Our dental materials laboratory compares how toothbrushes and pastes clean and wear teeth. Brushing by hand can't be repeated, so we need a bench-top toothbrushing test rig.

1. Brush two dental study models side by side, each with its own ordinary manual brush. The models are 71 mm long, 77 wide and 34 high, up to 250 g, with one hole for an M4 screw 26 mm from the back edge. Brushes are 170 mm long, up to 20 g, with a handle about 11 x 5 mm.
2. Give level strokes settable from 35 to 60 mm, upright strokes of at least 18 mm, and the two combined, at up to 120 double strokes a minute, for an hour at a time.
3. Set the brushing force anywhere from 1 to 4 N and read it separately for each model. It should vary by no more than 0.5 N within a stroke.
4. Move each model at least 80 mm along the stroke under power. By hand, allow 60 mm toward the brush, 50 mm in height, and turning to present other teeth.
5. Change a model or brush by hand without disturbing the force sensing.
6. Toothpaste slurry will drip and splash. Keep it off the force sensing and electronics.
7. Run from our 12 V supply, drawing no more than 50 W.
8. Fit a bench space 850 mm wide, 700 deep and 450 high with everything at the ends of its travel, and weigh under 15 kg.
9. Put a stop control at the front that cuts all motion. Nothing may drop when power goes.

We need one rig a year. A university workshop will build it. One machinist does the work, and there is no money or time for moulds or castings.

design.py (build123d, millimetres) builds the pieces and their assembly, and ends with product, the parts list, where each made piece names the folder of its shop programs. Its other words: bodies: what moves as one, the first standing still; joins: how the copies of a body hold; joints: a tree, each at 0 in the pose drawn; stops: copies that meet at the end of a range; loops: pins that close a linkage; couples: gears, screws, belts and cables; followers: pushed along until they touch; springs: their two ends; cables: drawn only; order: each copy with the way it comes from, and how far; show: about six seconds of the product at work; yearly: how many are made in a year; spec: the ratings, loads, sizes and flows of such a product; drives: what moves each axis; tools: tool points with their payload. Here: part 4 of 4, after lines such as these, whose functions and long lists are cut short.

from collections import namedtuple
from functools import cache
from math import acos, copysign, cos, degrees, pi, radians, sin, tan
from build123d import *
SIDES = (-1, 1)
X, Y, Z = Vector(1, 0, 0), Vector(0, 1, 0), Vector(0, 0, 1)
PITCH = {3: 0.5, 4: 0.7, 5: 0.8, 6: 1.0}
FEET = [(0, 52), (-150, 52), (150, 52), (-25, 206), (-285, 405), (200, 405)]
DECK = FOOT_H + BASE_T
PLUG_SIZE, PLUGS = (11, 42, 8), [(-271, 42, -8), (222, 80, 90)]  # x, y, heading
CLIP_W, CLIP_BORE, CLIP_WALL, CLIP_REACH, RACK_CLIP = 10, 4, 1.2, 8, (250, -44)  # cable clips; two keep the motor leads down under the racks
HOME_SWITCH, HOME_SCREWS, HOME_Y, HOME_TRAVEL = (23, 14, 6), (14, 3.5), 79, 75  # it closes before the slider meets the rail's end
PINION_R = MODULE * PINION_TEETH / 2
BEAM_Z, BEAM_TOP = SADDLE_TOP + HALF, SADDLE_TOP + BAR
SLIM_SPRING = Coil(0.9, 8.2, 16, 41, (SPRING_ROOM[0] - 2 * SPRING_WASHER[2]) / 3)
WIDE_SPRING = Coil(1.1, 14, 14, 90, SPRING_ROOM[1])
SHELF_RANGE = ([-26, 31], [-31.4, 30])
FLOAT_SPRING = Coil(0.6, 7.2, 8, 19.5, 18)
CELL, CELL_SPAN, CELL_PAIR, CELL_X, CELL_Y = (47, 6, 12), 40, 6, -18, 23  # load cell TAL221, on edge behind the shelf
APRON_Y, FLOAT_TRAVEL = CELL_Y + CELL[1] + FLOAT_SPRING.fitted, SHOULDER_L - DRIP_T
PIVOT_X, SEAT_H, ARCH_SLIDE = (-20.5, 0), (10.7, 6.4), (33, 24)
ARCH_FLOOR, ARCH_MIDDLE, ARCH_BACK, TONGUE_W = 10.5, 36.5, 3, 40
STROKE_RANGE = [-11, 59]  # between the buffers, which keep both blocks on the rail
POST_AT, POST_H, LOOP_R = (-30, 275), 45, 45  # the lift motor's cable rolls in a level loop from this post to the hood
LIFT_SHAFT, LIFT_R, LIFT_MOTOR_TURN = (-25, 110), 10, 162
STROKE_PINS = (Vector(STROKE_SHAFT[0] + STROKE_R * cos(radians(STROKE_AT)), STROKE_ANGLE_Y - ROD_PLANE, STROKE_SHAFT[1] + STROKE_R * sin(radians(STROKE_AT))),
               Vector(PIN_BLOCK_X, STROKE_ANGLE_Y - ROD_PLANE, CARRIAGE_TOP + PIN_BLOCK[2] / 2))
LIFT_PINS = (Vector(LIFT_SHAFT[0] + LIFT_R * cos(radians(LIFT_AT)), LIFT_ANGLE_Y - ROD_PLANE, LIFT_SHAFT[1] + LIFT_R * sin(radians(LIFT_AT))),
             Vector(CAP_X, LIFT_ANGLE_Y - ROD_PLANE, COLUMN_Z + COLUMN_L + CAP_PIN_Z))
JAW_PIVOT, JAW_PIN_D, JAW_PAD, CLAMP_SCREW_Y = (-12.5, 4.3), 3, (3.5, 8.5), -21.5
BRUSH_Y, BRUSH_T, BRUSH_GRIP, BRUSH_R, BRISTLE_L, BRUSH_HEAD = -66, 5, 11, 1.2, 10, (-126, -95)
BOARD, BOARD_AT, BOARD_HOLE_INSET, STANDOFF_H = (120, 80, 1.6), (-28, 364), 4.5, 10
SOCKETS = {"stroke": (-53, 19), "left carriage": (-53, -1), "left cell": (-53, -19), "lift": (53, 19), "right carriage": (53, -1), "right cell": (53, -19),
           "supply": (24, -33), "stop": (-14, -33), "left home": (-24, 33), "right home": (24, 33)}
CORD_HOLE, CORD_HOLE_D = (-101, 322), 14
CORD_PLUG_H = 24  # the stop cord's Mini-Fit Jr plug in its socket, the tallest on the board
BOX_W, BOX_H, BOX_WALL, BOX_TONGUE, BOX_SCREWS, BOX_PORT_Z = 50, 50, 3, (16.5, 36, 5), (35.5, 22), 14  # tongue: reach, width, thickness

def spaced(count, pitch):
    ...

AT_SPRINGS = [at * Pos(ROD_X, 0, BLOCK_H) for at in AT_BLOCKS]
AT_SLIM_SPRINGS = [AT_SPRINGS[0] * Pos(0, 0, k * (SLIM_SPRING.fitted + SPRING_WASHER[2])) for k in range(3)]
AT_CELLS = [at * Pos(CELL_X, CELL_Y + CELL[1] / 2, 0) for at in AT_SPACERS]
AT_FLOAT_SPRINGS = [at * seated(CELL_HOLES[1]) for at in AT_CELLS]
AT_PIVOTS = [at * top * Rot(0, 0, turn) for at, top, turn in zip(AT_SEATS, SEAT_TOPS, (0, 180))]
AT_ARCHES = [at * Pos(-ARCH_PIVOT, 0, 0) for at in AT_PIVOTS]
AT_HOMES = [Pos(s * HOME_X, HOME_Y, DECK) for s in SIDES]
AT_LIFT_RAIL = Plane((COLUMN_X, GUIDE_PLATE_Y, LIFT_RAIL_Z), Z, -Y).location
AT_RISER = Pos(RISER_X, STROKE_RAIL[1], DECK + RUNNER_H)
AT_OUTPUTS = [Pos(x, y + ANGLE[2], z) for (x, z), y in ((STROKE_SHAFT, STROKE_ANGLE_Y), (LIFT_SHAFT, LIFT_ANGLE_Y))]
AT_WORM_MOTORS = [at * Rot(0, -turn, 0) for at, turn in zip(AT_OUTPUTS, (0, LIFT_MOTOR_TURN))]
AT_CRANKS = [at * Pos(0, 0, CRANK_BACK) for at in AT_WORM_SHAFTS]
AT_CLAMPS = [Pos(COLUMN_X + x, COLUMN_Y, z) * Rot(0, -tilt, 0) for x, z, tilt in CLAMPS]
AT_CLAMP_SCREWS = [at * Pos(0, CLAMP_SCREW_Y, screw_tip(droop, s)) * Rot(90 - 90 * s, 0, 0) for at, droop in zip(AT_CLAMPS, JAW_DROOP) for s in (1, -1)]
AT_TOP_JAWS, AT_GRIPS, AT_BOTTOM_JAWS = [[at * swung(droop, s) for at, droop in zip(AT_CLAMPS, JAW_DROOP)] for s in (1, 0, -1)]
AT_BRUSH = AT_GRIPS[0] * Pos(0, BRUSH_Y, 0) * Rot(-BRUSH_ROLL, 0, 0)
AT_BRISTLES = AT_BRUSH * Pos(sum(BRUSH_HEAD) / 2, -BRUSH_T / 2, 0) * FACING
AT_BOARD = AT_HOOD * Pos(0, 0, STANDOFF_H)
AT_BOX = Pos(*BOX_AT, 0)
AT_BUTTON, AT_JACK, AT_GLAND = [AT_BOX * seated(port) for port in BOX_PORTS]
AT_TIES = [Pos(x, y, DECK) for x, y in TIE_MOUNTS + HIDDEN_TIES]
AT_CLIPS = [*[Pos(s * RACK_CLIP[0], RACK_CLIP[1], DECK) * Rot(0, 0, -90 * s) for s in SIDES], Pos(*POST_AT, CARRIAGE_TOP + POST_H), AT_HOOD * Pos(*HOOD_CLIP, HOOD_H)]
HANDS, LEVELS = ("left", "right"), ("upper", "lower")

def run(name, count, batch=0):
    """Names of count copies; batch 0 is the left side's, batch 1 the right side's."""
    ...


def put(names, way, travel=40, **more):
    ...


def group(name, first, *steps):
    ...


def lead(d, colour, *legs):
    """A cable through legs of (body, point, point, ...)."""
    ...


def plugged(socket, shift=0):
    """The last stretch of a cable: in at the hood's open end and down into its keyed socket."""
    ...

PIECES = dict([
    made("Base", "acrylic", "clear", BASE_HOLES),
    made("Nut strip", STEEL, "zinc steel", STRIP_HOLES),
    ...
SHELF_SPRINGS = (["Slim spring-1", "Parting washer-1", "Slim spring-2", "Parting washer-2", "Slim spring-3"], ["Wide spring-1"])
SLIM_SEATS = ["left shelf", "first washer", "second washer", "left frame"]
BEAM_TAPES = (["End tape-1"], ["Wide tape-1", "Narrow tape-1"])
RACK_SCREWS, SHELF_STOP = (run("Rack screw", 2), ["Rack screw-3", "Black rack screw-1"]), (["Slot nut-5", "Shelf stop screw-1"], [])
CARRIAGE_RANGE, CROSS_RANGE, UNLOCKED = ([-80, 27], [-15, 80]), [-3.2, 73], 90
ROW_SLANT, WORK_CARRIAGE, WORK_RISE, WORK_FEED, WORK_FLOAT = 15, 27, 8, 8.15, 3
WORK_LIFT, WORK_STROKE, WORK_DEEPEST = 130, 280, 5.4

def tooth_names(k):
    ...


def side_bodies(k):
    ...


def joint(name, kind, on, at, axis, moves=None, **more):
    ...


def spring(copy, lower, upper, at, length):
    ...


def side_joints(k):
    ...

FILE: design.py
def side_stops(k):
    hand, n = HANDS[k], k + 1
    landing = ["Right slide block-1", "Right beam-1"] if k else ["Block gib-1", "Slot nut-5"]
    return [{"joint": f"{hand} shelf", "at": SHELF_RANGE[k][0], "between": landing},
            {"joint": f"{hand} float", "at": 0, "between": [f"Drip plate-{n}", f"Float stop screw-{n}"]},
            {"joint": f"{hand} float", "at": FLOAT_TRAVEL, "between": [f"Drip plate-{n}", f"Cell spacer-{n}"]}]


def side_couples(k):
    hand, name, n = HANDS[k], HANDS[k].title(), k + 1
    return [
        {"follows": f"{hand} pinion", "drive": f"{hand} carriage", "ratio": -degrees(1 / PINION_R), "between": [f"Pinion-{n}", f"{name} rack-1"]},
        {"follows": f"{hand} cross slide", "drive": f"{hand} knob", "ratio": -PITCH[6] / 360, "between": [f"Barrel nut-{n}", f"Lead screw-{n}"]},
    ]


JAWS = [(f"{level} {which}", f"{prong_name}-{k + 1}", f"Thumb screw-{2 * k + j + 1}", AT_CLAMPS[k], side, AT_CLAMP_SCREWS[2 * k + j])
        for k, level in enumerate(LEVELS) for j, (which, prong_name, side) in enumerate((("top", "Single prong", 1), ("bottom", "Twin prong", -1)))]


def jaw_joints(name, jaw, screw, clamp, side, at):
    return [joint(f"{name} screw", "screw", "column", at.position, Plane(at).z_dir, pitch=PITCH[4], range=[0, 900]),
            joint(f"{name} prong", "hinge", "column", (clamp * Pos(0, JAW_PIVOT[0], side * JAW_PIVOT[1])).position, Plane(clamp).x_dir * -side, range=[-1, 15])]


def frame_order(k):
    hand, name, n, inward = HANDS[k], HANDS[k].title(), k + 1, X * -SIDES[k]
    return [
        group(f"{hand} truck plate", f"Truck plate-{n}", put(f"Home magnet-{n}", -Z)),
        put(f"@{hand} truck plate", Z), put(f"Truck screw-{n}", Z), put(f"Cross rail-{n}", Z), put(run("Cross rail screw", 2, k), Z),
        put(f"End plate-{n}", Y), put(run("End plate screw", 2, k), Y),
        group(f"{hand} post", f"{name} beam-1", put(run("Upright pin", 2, k), Z), put(f"{name} upright-1", Z), put(f"Upright screw-{n}", -Z),
              *[put(nut, inward, 140) for nut in run("Slot nut", 2, k)[::-SIDES[k]]], *[put(piece, way, 200) for piece, way in zip(SHELF_STOP[k], (Z, Y))]),
        group(f"{hand} frame", f"Saddle-{n}", put(f"Barrel nut-{n}", -Z), put(run("Top pad", 2, k), -Z), put(run("Top pad screw", 4, k), Z),
              put([f"Side pad-{n}", f"Side gib-{n}"], -Z), put(run("Side pad screw", 2, k), X), put(run("Gib screw", 2, k), -X), put(run("Gib nut", 2, k), -X),
              put(f"@{hand} post", Z), put(run("Beam screw", 2, k), -Z)),
        put(f"@{hand} frame", -Y, 90),
        group(f"{hand} spindle", f"Knob-{n}", put(f"Lead screw-{n}", Y), put(f"Knob set screw-{n}", Z), put(f"Wave washer-{n}", Y, 120), put(f"{name} knob plate-1", Y, 120),
              put(f"Thrust washer-{n}", Y, 120), put(f"Jam nut-{n}", Y, 120), *[put("Oil hole screw-1", Z)][k:]),
        put(f"@{hand} spindle", -Y, 110),
        group(f"{hand} rack", f"{name} rack-1", put([f"Rack bush-{n}", *run("Rack sleeve", 2, k)], Y)),
        put(f"@{hand} rack", Z, path=[[0, 0, 0.5], [SIDES[k] * 200, 0, 0]]), put(RACK_SCREWS[k], -Y),
        put(f"Motor bracket-{n}", -Y), put(f"Nut strip-{n}", -Z), put(run("Bracket washer", 2, k), Z), put(run("Bracket screw", 2, k), Z),
        put([f"Carriage motor-{n}", f"Carriage motor shaft-{n}", f"Plus terminal-{n}", f"Minus terminal-{n}"], -Y), put(run("Motor screw", 2, k), Y, 20),
        put(f"Pinion-{n}", Y, 20), put(f"Pinion set screw-{n}", Z),
        put(f"Loop strip-{n}", Z, 10), {"put": BEAM_TAPES[k], "in_place": "wound"},
    ]


def shelf_order(k):
    hand, name, n, inward, pivot = HANDS[k], HANDS[k].title(), k + 1, X * -SIDES[k], Plane(AT_PIVOTS[k])
    return [
        group(f"{hand} float", f"{name} arch seat-1", put(f"Drip plate-{n}", -Z), put(f"Pilot screw-{2 * n}", -Y), put([f"Float rail-{n}", f"Float block-{n}"], -Z),
              put(f"Float rail screw-{2 * n}", -Z), put(f"Float rail screw-{2 * n - 1}", -Z, aside={f"Float block-{n}": [0, 17.5, 0]})),
        group(f"{hand} cell", f"Cell spacer-{n}", put(f"Load cell-{n}", Y), put([*run("Cell screw", 2, k), f"Pilot screw-{2 * n - 1}"], Y)),
        group(f"{hand} shelf", f"{name} slide block-1", put([f"Block pad-{n}", f"Block gib-{n}"], Z, 60), put(run("Block pad screw", 2, k), -Y),
              put(run("Gib screw", 2, k + 2), Y), put(run("Gib nut", 2, k + 2), Y), put(f"{name} shelf rod-1", Z),
              put(f"{name} shelf-1", inward), put(run("Shelf screw", 2, k), inward, 90), put(f"@{hand} float", Z), put(run("Float block screw", 2, k), -Z),
              put(f"@{hand} cell", -Z), put(run("Spacer screw", 2, k), -Z), put(f"Float stop screw-{n}", Y), put(f"Float spring-{n}", -Z)),
        put(f"@{hand} shelf", Z, 160), put(f"Lock lever-{n}", Y),
        *[put(piece, Z, 140) for piece in SHELF_SPRINGS[k]],
        put(f"{name} top plate-1", Z, 80), put(f"Top plate screw-{n}", Z), put(f"Thumb nut-{n}", Z, 80),
        group(f"{hand} arch", [f"Arch base-{n}", f"Gum-{n}", *tooth_names(k)], put(f"Arch washer-{n}", pivot.z_dir), put(f"Arch screw-{n}", pivot.z_dir), put(f"Arch nut-{n}", -pivot.z_dir)),
        put(f"@{hand} arch", pivot.x_dir, 70),
    ]


def link_order(name, pins, k, rod, *more):
    """A connecting rod, with what is fitted to it on the bench."""
    way, (near, far) = (pins[1] - pins[0]).normalized(), zip(run("Rod end", 2, k), run("Rod end ball", 2, k))
    return group(name, list(near), *[put(piece, way, 170) for piece in rod + run("Rod nut", 2, k)], put(list(far), way), *more)


def hub_order(k):
    hub = Plane(AT_CRANKS[k])
    return [put(f"Hub screw-{k + 1}", -hub.x_dir), put(f"Pinch screw-{k + 1}", hub.y_dir, 30)]


ORDER = [
    {"put": ["Base-1"]}, put(run("Corner pad", 2), -Z), put(run("Foot", len(FEET)), -Z), put(run("Tie mount", len(AT_TIES)), Z), put(run("Inline plug", 2), Z),
    put(["Slide rail-1", *run("Slider", 2)], Z), put([f"Rail screw-{n}" for n in (1, 3, 4, 6)], Z),
    put(["Rail screw-2", "Rail screw-5"], Z, aside={"Slider-1": [45, 0, 0], "Slider-2": [-45, 0, 0]}),
    put("Rack channel-1", Z), put(run("Channel screw", 4), Z), put(run("Cable clip", 2), Z), put(run("Clip screw", 2), Z), put(run("Home switch", 2), Z), put(run("Home switch screw", 4), Z),
    *frame_order(0), *shelf_order(0), *frame_order(1), *shelf_order(1),
    {"put": ["Motor tape-1"], "in_place": "wound"}, put("Lead socket-1", -Y),
    put(["Stroke rail-1", *run("Stroke block", 2)], Z), put("Rail nut strip-1", -Z), put([f"Stroke rail screw-{n}" for n in (1, 5, 6)], Z),
    put([f"Stroke rail screw-{n}" for n in (2, 3)], Z, aside={"Stroke block-1": [55, 0, 0], "Stroke block-2": [55, 0, 0]}),
    put("Stroke rail screw-4", Z, aside={"Stroke block-2": [55, 0, 0]}),
    group("stroke stop", "Stroke stop-1", put("Buffer-1", X, 20), put("Buffer-2", -X, 20)), put("@stroke stop", Z), put("Nut strip-3", -Z), put(run("Stroke stop screw", 2), Z),
    group("riser", "Riser-1", put("Stop dog-1", Y), put(run("Tower pin", 2), Z)), put("@riser", Z), put(run("Riser screw", 8), Z), put("Carriage plate-1", Z),
    put("Stroke angle-1", Z), put(["Nut strip-4", "Nut strip-5"], -Z), put(run("Stroke angle screw", 4), Z, 110),
    put(["Crank motor-1", "Crank motor shaft-1"], Y), put(run("Crank motor screw", 3), -Y),
    group("stroke crank", "Stroke crank-1", put("Limit pin-1", Plane(AT_CRANKS[0]).y_dir)),
    link_order("stroke link", STROKE_PINS, 0, ["Connecting rod-1", "Rod sleeve-1"], put("Stroke pin screw-1", -Y), put("Ball spacer-1", Y), put("@stroke crank", Y),
               put("Pin washer-1", Y), put("Stroke pin nut-1", Y), put("Pin screw-1", Y), put("Pin washer-2", -Y), put("Pin block-1", -Y)),
    put("@stroke link", -Y, turn={"at": AT_OUTPUTS[0].position, "axis": Y, "angle": -8}), *hub_order(0),
    put(run("Pin block washer", 2), Z), put(run("Pin block screw", 2), Z),
    put("Lift angle-1", Z), put(run("Lift angle screw", 2), Z, 110), put("Bridge-1", Z, 110), put(run("Bridge screw", 2), Y),
    put(["Crank motor-2", "Crank motor shaft-2"], Y), put(run("Crank motor screw", 3, 1), -Y), put("Cable post-1", Z), put("Cable clip-3", Z), put("Clip screw-3", Z),
    link_order("lift link", LIFT_PINS, 1, ["Lift connecting rod-1"], put("Pin screw-2", -Y), put("Ball spacer-2", Y), put("Lift crank-1", Y)),
    put("@lift link", -Y), *hub_order(1),
    group("lift guide", "Guide plate-1", put(["Lift rail-1", *run("Lift block", 2)], -Y), put([f"Lift rail screw-{n}" for n in (1, 6)], -Y),
          put([f"Lift rail screw-{n}" for n in (2, 3)], -Y, aside={"Lift block-1": [0, 0, 42], "Lift block-2": [0, 0, 28]}),
          put([f"Lift rail screw-{n}" for n in (4, 5)], -Y, aside={"Lift block-1": [0, 0, -22], "Lift block-2": [0, 0, -36]})),
    put("@lift guide", Z, 280), put(run("Guide plate screw", 2), -Y, 25), put("Column plate-1", -Y, 25), put(run("Column plate screw", 8), -Y, 25),
    group("column", "Column-1", put("Cap angle-1", Z), put(run("Cap angle screw", 2), Z), put("Pin washer-3", -Y), put("Top pin screw-1", -Y, 60), put("Pin spacer-1", Y, 60),
          *[put([f"Clamp fork-{k + 1}", f"Single prong-{k + 1}", f"Twin prong-{k + 1}", f"Prong spring-{k + 1}", *run("Thumb screw", 2, k)], -Y) for k in range(2)],
          put(run("Fork screw", 2), Y)),
    put("@column", -Y, path=[[0, -22, 0], [0, 0, 280]]), put(run("Column screw", 3), -Y, 45), put("Top pin nut-1", Y),
    put(run("Standoff", 4), Z), put("Controller board-1", Z), put(run("Board screw", 4), Z),
    group("hood", "Hood-1", put("Clinch nut-1", -Z)), put("@hood", Z, 80), put(run("Hood screw", 4), Z, 80), put("Cable clip-4", Z), put("Clip screw-4", Z),
    group("stop box", "Stop box-1", put("Stop button-1", Z), put("Button nut-1", -Z, 60), put("Cord gland-1", Y), put("Gland nut-1", -Y, path=[[0, -8, 0], [0, 0, -40]]),
          put("Supply socket-1", -X), put("Socket nut-1", X, path=[[15, 0, 0], [0, 0, -40]])),
    put("@stop box", Z), put(run("Stop box screw", 2), Z),
    put(["Toothbrush-1", "Bristles-1"], -Plane(AT_BRUSH).x_dir, 60),
]

STROKE_MOTOR_PLUG, LIFT_MOTOR_PLUG = [[(at * Pos(-20, y, 0)).position for y in (44, 54)] for at in AT_WORM_MOTORS]
CELL_TAILS = [[(at * Pos(13 + s * x, 1, CELL[2] / 2 + z)).position for x, z in ((0, 0), (8, 2.5), (22, 3))] for s, at in zip(SIDES, AT_CELLS)]
HOME_TAILS = [[(at * Pos(s * (HOME_SWITCH[0] / 2 + x), -HOME_SWITCH[1] / 4, 2)).position for x in (0, 8)] for s, at in zip(SIDES, AT_HOMES)]
PLUG_ENDS = [[(Pos(x, y, DECK + 4) * Rot(0, 0, heading) * Pos(0, u, 0)).position for u in (-31, -21, 21, 31)] for x, y, heading in PLUGS]


def tied(k, heading, d, shift=0):
    """The straight stretch of a cable over a tie mount."""
    return [(AT_TIES[k] * Rot(0, 0, heading) * Pos(u, shift, 5.6 + d / 2)).position for u in (-5, 5)]


def clipped(k, shift=0, lift=0):
    """The straight stretch of a cable through a clip."""
    return [(AT_CLIPS[k] * Pos(u, CLIP_REACH + shift, CLIP_BORE / 2 + CLIP_WALL + lift)).position for u in spaced(3, CLIP_W / 2 + 1)]

def cord(inside, socket, shift):
    """A twin cord from the stop box: through the gland, under the base, up through its cord hole and into the hood."""
    gland = [(AT_GLAND * Pos(0, 0, z)).position + X * shift for z in (-8, 7, 22)]
    under = [(x + shift, y - shift, 1.5) for x, y in ((-318, -76), (-298, -46), (-262, -20), (-130, -20), (-92, 16), (-90, 240))]
    (x, y), end = CORD_HOLE, (AT_BOARD * Pos(*SOCKETS[socket], BOARD[2])).position
    rising = [(x + shift, y - u, z) for u, z in ((35, 1.5), (11, 1.5), (3.2, 4.7), (0, 12.5), (0, 49))]
    level = [(x + u, y + u / 4, 68 - 2 * shift) for u in (20, 28)]
    falling = [end + Vector(-u, 0, CORD_PLUG_H + z - 2 * shift) for u, z in ((23, 17), (16, 17), (4, 12))]
    return lead(3, "#6a6660", ("base", *inside, *gland, *under, *rising, *level, *falling, end + Z * CORD_PLUG_H, end))


ROLLING_LOOP = [clipped(2)[0] + Vector(-8 - LOOP_R * sin(k * pi / 8), LOOP_R * (1 - cos(k * pi / 8)), -k) for k in range(6)]
# The right cell's lead hangs in a bight behind the beam, which pays out as the shelf rises
SLACK_LOOP = [(210, 20, 82), (209, 22, 68), (218, 22, 60), (227, 19, 67), (230, 15, 76)]

# Supply: a 12 V 5 A adapter, outside the rig, feeds the socket in the stop box, and through a twin cord of 0.75 mm2 a 5 A fuse on the board.
# Logic rail: 5 V 0.1 A from the processor module, for encoders, home switches, load cells and their amplifiers.
# Motor rail: 12 V through the second twin cord and the normally closed stop button, which cuts all four bridges; the processor sees it drop and waits for a restart.
# The two cords can't be swapped: the supply's ends in a JST VH plug, the stop button's in a Mini-Fit Jr.
# Stroke and lift motors: a DRV8871 each, limited to 1.9 A; black six-core cables carry the motor, its Hall pulses and its once-a-turn index.
# The lift motor's is a continuous-flex cable, clamped at both ends of a loop that rolls at eleven diameters.
# Carriage motors: a DRV8871 each, limited to 0.38 A or 60 N; red and blue tails, clipped down under the racks, the in-line plugs, then a yellow motor pair and a purple encoder cable.
# They idle at 0.17 A, give 0.3 N m at 0.3 A and 0.48 N m at that limit, and would stall with 1.9 N m at 1 A.
# Home switches: black two-core cables to one input; the carriages find their zero one after the other, and back off the switch.
# Load cells: an AD623 each, 0.35 V/N; bridge, zero and converter share the 5 V rail. Grey screened four-core cables, taped into the beams' rear slots, drop outboard of the cross rails.
# There are no brakes and no fan. A cable tie holds the cables at each mount; ties and crimp plugs aren't drawn
CABLES = [
    lead(1.6, "red", ("base", (-240, -101, 59), (-240, -106, 64), (-235, -105, 74), (-239, -101, 79), (-246, -97, 73), (-250, -90, 60), (-257, -80, 32), (-259, -66, 18.5),
                      *clipped(0, 0.85, -0.5), (-270, -12, 18), *[at - X * 2 for at in PLUG_ENDS[0][:2]])),
    lead(1.6, "#4f86c6", ("base", (-223, -101, 57), (-224, -107, 53), (-232, -109, 49), (-244, -107, 51), (-249, -99, 55), (-251, -90, 50), (-255, -80, 31), (-257, -66, 18.5),
                          *clipped(0, -0.85, -0.5), (-268, -12, 18), *PLUG_ENDS[0][:2])),
    lead(1.6, "red", ("base", (224, -101, 60), (225, -108, 64), (230, -114, 64), (232, -116, 57), (232, -116, 47), (237, -118, 35), (249, -118, 30), (258, -118, 37), (260, -116, 48), (255, -114, 50), (248, -113, 40), (241, -113, 29), (235, -109, 26), (233, -102, 26))),
    lead(1.6, "#4f86c6", ("base", (239, -101, 61), (240, -108, 60), (237, -111, 52), (227, -113, 41), (227, -120, 31), (238, -123, 24), (251, -123, 23), (258, -123, 31), (253, -123, 42), (244, -123, 39), (233, -121, 31), (228, -110, 26), (228, -102, 26))),
    lead(2, "black", ("base", (231, -86, 26), (234, -78, 25), (248, -73, 22), (257, -63, 19), *clipped(1, -0.9)[::-1], (256, 10, 17), (261, 66, 17), *PLUG_ENDS[1][:2])),
    lead(1.6, "black", ("base", (-245, -74, 44), (-253, -74, 41), (-257, -72, 30), (-258, -63, 20.5), *clipped(0, 0, 1), (-267, -12, 20), *[at + X * 2 for at in PLUG_ENDS[0][:2]])),
    lead(1.6, "black", ("base", (245, -74, 44), (253, -74, 41), (258, -72, 29), (259, -62, 19), *clipped(1, 1)[::-1], (259, 10, 17), (263, 66, 17), *[at - Z * 2 for at in PLUG_ENDS[1][:2]])),
    lead(2.2, "#d9b62c", ("base", *PLUG_ENDS[0][2:], (-254, 105, 18), *tied(2, 90, 2.2), (-246, 188, 18), (-229, 224, 17), (-208, 283, 18), (-183, 310, 25), (-154, 314, 40), (-119, 320, 52),
                          (-102, 338, 57), (-86, 353, 53), *plugged("left carriage", -4)[4:])),
    lead(2, "#6b3a6e", ("base", *[at - X * 2.5 for at in PLUG_ENDS[0][2:]], (-257, 105, 17), *tied(2, 90, 2, 2.6), (-252, 188, 17), (-246, 230, 17), (-214, 277, 17), (-184, 315, 22),
                        (-155, 324, 35), (-120, 338, 44), (-102, 352, 52), (-87, 363, 52), *plugged("left carriage", 3)[4:])),
    lead(2.2, "#d9b62c", ("base", *PLUG_ENDS[1][2:], (176, 96, 18), *tied(3, 90, 2.2), (178, 200, 17), (188, 300, 17), (170, 362, 17), (95, 366, 18), *plugged("right carriage", 4))),
    lead(2, "#6b3a6e", ("base", *[at + Y * 2.5 for at in PLUG_ENDS[1][2:]], (179, 97, 18), *tied(3, 90, 2, -2.6), (181, 200, 17), (184, 300, 17), (168, 338, 18),
                        *[(121 + (27 - k / 4) * cos(k * pi / 3), 330 + (24 - k / 3) * sin(k * pi / 3), 17 + k * 0.4) for k in range(1, 27)], (88, 354, 25), *plugged("right carriage", -3))),
    lead(4, "black", ("base", *STROKE_MOTOR_PLUG, (-254, 399, 72), (-252, 404, 45), (-235, 404, 22), (-200, 398, 17.5), (-155, 388, 19), *plugged("stroke"))),
    lead(4, "black", ("brush carriage", *LIFT_MOTOR_PLUG, (-11, 278, 99), *clipped(2)[::-1], *ROLLING_LOOP),
         ("base", *clipped(3), (36, 373, 85), (50, 375, 81), (55, 379, 70), (50, 382, 59.5), *plugged("lift")[2:])),
    lead(1.8, "#9a9a96", ("left shelf", *CELL_TAILS[0], (-206, 25, 198), (-230, 25, 191.5), (-251, 16, 188)),
         ("left frame", (-284, 5, 138), (-292, 5, 108), (-290, 8, 88), (-278, 10, BEAM_Z), (-262, 10, BEAM_Z), (-244, 10, BEAM_Z), (-236, 18, BEAM_Z + 2), (-239, 40, 102)),
         ("base", (-253, 95, 98), (-254, 114, 50), (-249, 126, 26), *tied(2, 90, 1.8, -2.2), (-228, 163, 18), (-130, 166, 17), (-97, 184, 17), (-90, 215, 17), (-90, 240, 17), (-93, 280, 17),
          (-109, 302, 17), (-115, 324, 23), (-109, 341, 42), *plugged("left cell")[2:])),
    lead(1.8, "#77777a", ("right shelf", *CELL_TAILS[1], (135, 25, 143), (150, 25, 141), (168, 21, 139)),
         ("right frame", (208, 17, 97), *SLACK_LOOP, (238, 10.5, BEAM_Z), (245, 10, BEAM_Z), (261, 10, BEAM_Z), (270, 19, BEAM_Z), (272, 45, 70)),
         ("base", (262, 95, 42), (238, 122, 18), (244, 141, 17), (268, 142, 17), (279, 147, 20), *tied(4, 90, 1.8), (270, 178, 18), (205, 180, 17), (184, 202, 17), (180, 300, 17), (165, 355, 17),
          (95, 357, 17), *plugged("right cell"))),
    lead(1.6, "black", ("base", *HOME_TAILS[0], (-210, 92, 17), (-236, 118, 18), *tied(2, 90, 1.6, -4.1), (-227, 160, 18), (-130, 163, 17), (-94, 182, 17), (-87, 215, 17), (-87, 240, 17),
                        (-90, 280, 17), (-106, 302, 17), (-112, 330, 17), (-120, 375, 17), (-111, 394, 23), *plugged("left home"))),
    lead(1.6, "black", ("base", *HOME_TAILS[1], (195, 84, 16.5), (187, 102, 16.5), (176, 120, 17), *tied(3, 90, 1.6, 2.6), (175, 200, 17), (191, 300, 17), (172, 366, 17), (95, 392, 17), (60, 397, 19), *plugged("right home"))),
    cord([(AT_JACK * Pos(0, 0, -15)).position, *[(AT_BOX * Pos(x, y, BOX_PORT_Z)).position for x, y in ((-4, 0), (4, 5))]], "supply", -1.6),
    cord([(AT_BOX * Pos(at)).position for at in ((0, 0, BOX_H - 26), (0.8, 0.8, 20), (8, 9, BOX_PORT_Z))], "stop", 1.6),
]

product = {
    "name": "Toothbrushing test rig",
    "yearly": 1,
    "pieces": PIECES,
    "bodies": {
        "base": ["Base-1"], **side_bodies(0), **side_bodies(1),
        "first washer": ["Parting washer-1"], "second washer": ["Parting washer-2"],
        "stroke crank": ["Crank motor shaft-1", "Stroke crank-1", "Hub screw-1", "Pinch screw-1", "Limit pin-1", "Rod end ball-1", "Stroke pin screw-1", "Ball spacer-1", "Pin washer-1", "Stroke pin nut-1"],
        "stroke rod": [*run("Rod end", 2), "Connecting rod-1", "Rod sleeve-1", *run("Rod nut", 2)],
        "brush carriage": [*run("Stroke block", 2), "Riser-1", *run("Riser screw", 8), "Stop dog-1", *run("Tower pin", 2), "Carriage plate-1", "Cable post-1", "Cable clip-3", "Clip screw-3",
                           "Pin block-1", *run("Pin block washer", 2), *run("Pin block screw", 2), "Rod end ball-2", "Pin screw-1", "Pin washer-2",
                           "Lift angle-1", *run("Lift angle screw", 2), "Bridge-1", *run("Bridge screw", 2), "Guide plate-1", *run("Guide plate screw", 2),
                           "Lift rail-1", *run("Lift rail screw", 6), "Crank motor-2", *run("Crank motor screw", 3, 1)],
        "lift crank": ["Crank motor shaft-2", "Lift crank-1", "Hub screw-2", "Pinch screw-2", "Rod end ball-3", "Pin screw-2", "Ball spacer-2"],
        "lift rod": [*run("Rod end", 2, 1), "Lift connecting rod-1", *run("Rod nut", 2, 1)],
        # the brush goes with the column only while the upper clamp's prongs are screwed shut on it
        "column": [*run("Lift block", 2), "Column plate-1", *run("Column plate screw", 8), "Column-1", *run("Column screw", 3), "Cap angle-1", *run("Cap angle screw", 2),
                   "Rod end ball-4", "Top pin screw-1", "Pin washer-3", "Top pin nut-1", "Pin spacer-1", *run("Clamp fork", 2), *run("Prong spring", 2), *run("Fork screw", 2), "Toothbrush-1", "Bristles-1"],
        **{f"{name} prong": [jaw] for name, jaw, *_ in JAWS},
        **{f"{name} screw": [screw] for name, _, screw, *_ in JAWS},
    },
    # Barrel nuts and magnets are bonded. The other "glue" is adhesive backing or foam tape, and thread lock on the shelf rods
    "joins": [
        *[[piece, "Base-1", "glue"] for piece in (*run("Corner pad", 2), *run("Foot", len(FEET)), *run("Tie mount", len(AT_TIES)), *run("Inline plug", 2))],
        *[[piece, "Stroke stop-1", "glue"] for piece in run("Buffer", 2)],
        *[[piece, "Riser-1", "press"] for piece in ("Stop dog-1", *run("Tower pin", 2))], ["Limit pin-1", "Stroke crank-1", "press"], ["Clinch nut-1", "Hood-1", "press"],
        ["Motor tape-1", "Carriage motor-2", "glue"], ["Lead socket-1", "Motor tape-1", "glue"],
        *[join for k, name in enumerate(("Left", "Right")) for join in (
            *[[piece, f"{name} rack-1", "press"] for piece in (f"Rack bush-{k + 1}", *run("Rack sleeve", 2, k))], [f"Barrel nut-{k + 1}", f"Saddle-{k + 1}", "glue"],
            [f"Home magnet-{k + 1}", f"Truck plate-{k + 1}", "glue"], [f"{name} shelf rod-1", f"{name} slide block-1", "glue"],
            *[[piece, f"{name} beam-1", "press"] for piece in run("Upright pin", 2, k)],
            *[[piece, f"{name} beam-1", "glue"] for piece in (f"Loop strip-{k + 1}", *BEAM_TAPES[k])])],
    ],
    "joints": [
        *side_joints(0), *side_joints(1),
        *[joint(SLIM_SEATS[k], "slide", "left frame", AT_SLIM_SPRINGS[k].position, Z, range=[mm * (3 - k) / 3 for mm in SHELF_RANGE[0]]) for k in (1, 2)],
        joint("stroke", "hinge", "base", AT_OUTPUTS[0].position, Y, "stroke crank"),
        joint("stroke rod", "hinge", "stroke crank", STROKE_PINS[0], Y),  # all four rod ends are ball joints that work as hinges
        joint("brush carriage", "slide", "base", AT_RISER.position, X, range=STROKE_RANGE),
        joint("lift", "hinge", "brush carriage", AT_OUTPUTS[1].position, Y, "lift crank"),
        joint("lift rod", "hinge", "lift crank", LIFT_PINS[0], Y),
        joint("column", "slide", "brush carriage", AT_LIFT_RAIL.position, Z, range=[-0.5, 2 * LIFT_R + 0.5]),
        *[each for jaw in JAWS for each in jaw_joints(*jaw)],
    ],
    "stops": [*side_stops(0), *side_stops(1), *[{"joint": "brush carriage", "at": at, "between": ["Stop dog-1", buffer]} for at, buffer in zip(STROKE_RANGE, run("Buffer", 2))]],
    "loops": [{"between": ["stroke rod", "brush carriage"], "at": STROKE_PINS[1], "axis": Y}, {"between": ["lift rod", "column"], "at": LIFT_PINS[1], "axis": Y}],
    "couples": [*side_couples(0), *side_couples(1),
                # these pieces don't touch: three equal springs in series lie between them and share the left shelf's travel
                *[{"follows": SLIM_SEATS[k], "drive": SLIM_SEATS[k - 1], "ratio": (3 - k) / (4 - k), "between": [f"Parting washer-{k}", under]}
                  for k, under in ((1, "Left slide block-1"), (2, "Parting washer-1"))]],
    "followers": [*[{"joint": f"{hand} shelf", "between": [f"Thumb nut-{k + 1}", f"{hand.title()} top plate-1"], "toward": -1} for k, hand in enumerate(HANDS)],
                  *[{"joint": f"{name} prong", "between": [jaw, screw], "toward": 1} for name, jaw, screw, *_ in JAWS]],
    "springs": [*[spring(f"Slim spring-{k + 1}", *SLIM_SEATS[k:k + 2], at, SLIM_SPRING.fitted) for k, at in enumerate(AT_SLIM_SPRINGS)],
                spring("Wide spring-1", "right shelf", "right frame", AT_SPRINGS[1], WIDE_SPRING.fitted),
                *[spring(f"Float spring-{k + 1}", f"{hand} shelf", f"{hand} float", AT_FLOAT_SPRINGS[k], FLOAT_SPRING.fitted) for k, hand in enumerate(HANDS)],
                *[spring(f"Prong spring-{k + 1}", f"{level} bottom prong", f"{level} top prong", AT_GRIPS[k] * Pos(0, CLAMP_SCREW_Y, -JAW_PAD[0]), 2 * JAW_PAD[0])
                  for k, level in enumerate(LEVELS)]],
    "drives": [
        *[{"joint": f"{hand} carriage", "by": [f"Carriage motor-{k + 1}", f"Carriage motor shaft-{k + 1}"], "rated": 35, "peak": 60, "speed": 20} for k, hand in enumerate(HANDS)],
        *[{"joint": name, "by": [f"Crank motor-{k + 1}", f"Crank motor shaft-{k + 1}"], "rated": 0.6, "peak": 0.7, "speed": 960} for k, name in enumerate(("stroke", "lift"))],
    ],
    "tools": [{"on": "Bristles-1", "at": (AT_BRISTLES * Pos(0, 1.5, BRISTLE_L)).position, "payload_kg": 0.02},
              *[{"on": f"Arch base-{k + 1}", "at": (at * Pos(ARCH_MIDDLE, 0, ARCH_FLOOR)).position, "payload_kg": 0.25} for k, at in enumerate(AT_ARCHES)]],
    "cables": CABLES,
    "order": ORDER,
    "show": [{"move": {"left lock": UNLOCKED, "left arch slide": ARCH_SLIDE[0], "right arch slide": ARCH_SLIDE[1], "lift": WORK_LIFT}, "seconds": 0.6},
             {"move": {"left carriage": WORK_CARRIAGE, "right carriage": 40, "left nut": -360 * WORK_RISE, "left arch": ROW_SLANT, "right arch": -ROW_SLANT}, "seconds": 2},
             {"move": {"left lock": 0, "left knob": -360 * WORK_FEED}, "seconds": 0.5},
             {"move": {"left knob": -360 * (WORK_FEED + WORK_FLOAT), "left float": WORK_FLOAT}, "seconds": 0.3},
             {"move": {"stroke": WORK_STROKE + 720}, "seconds": 1.4, "steady": True},
             {"move": {"lift": WORK_LIFT + 144, "left float": WORK_DEEPEST}, "seconds": 0.2, "steady": True},
             {"move": {"lift": WORK_LIFT + 720}, "seconds": 0.8, "steady": True},
             {"move": {"stroke": WORK_STROKE + 1440, "lift": WORK_LIFT + 1440}, "seconds": 1.2, "steady": True}],
    "spec": {"grams": 11000,
             "volts": 12, "watts": 50},
}
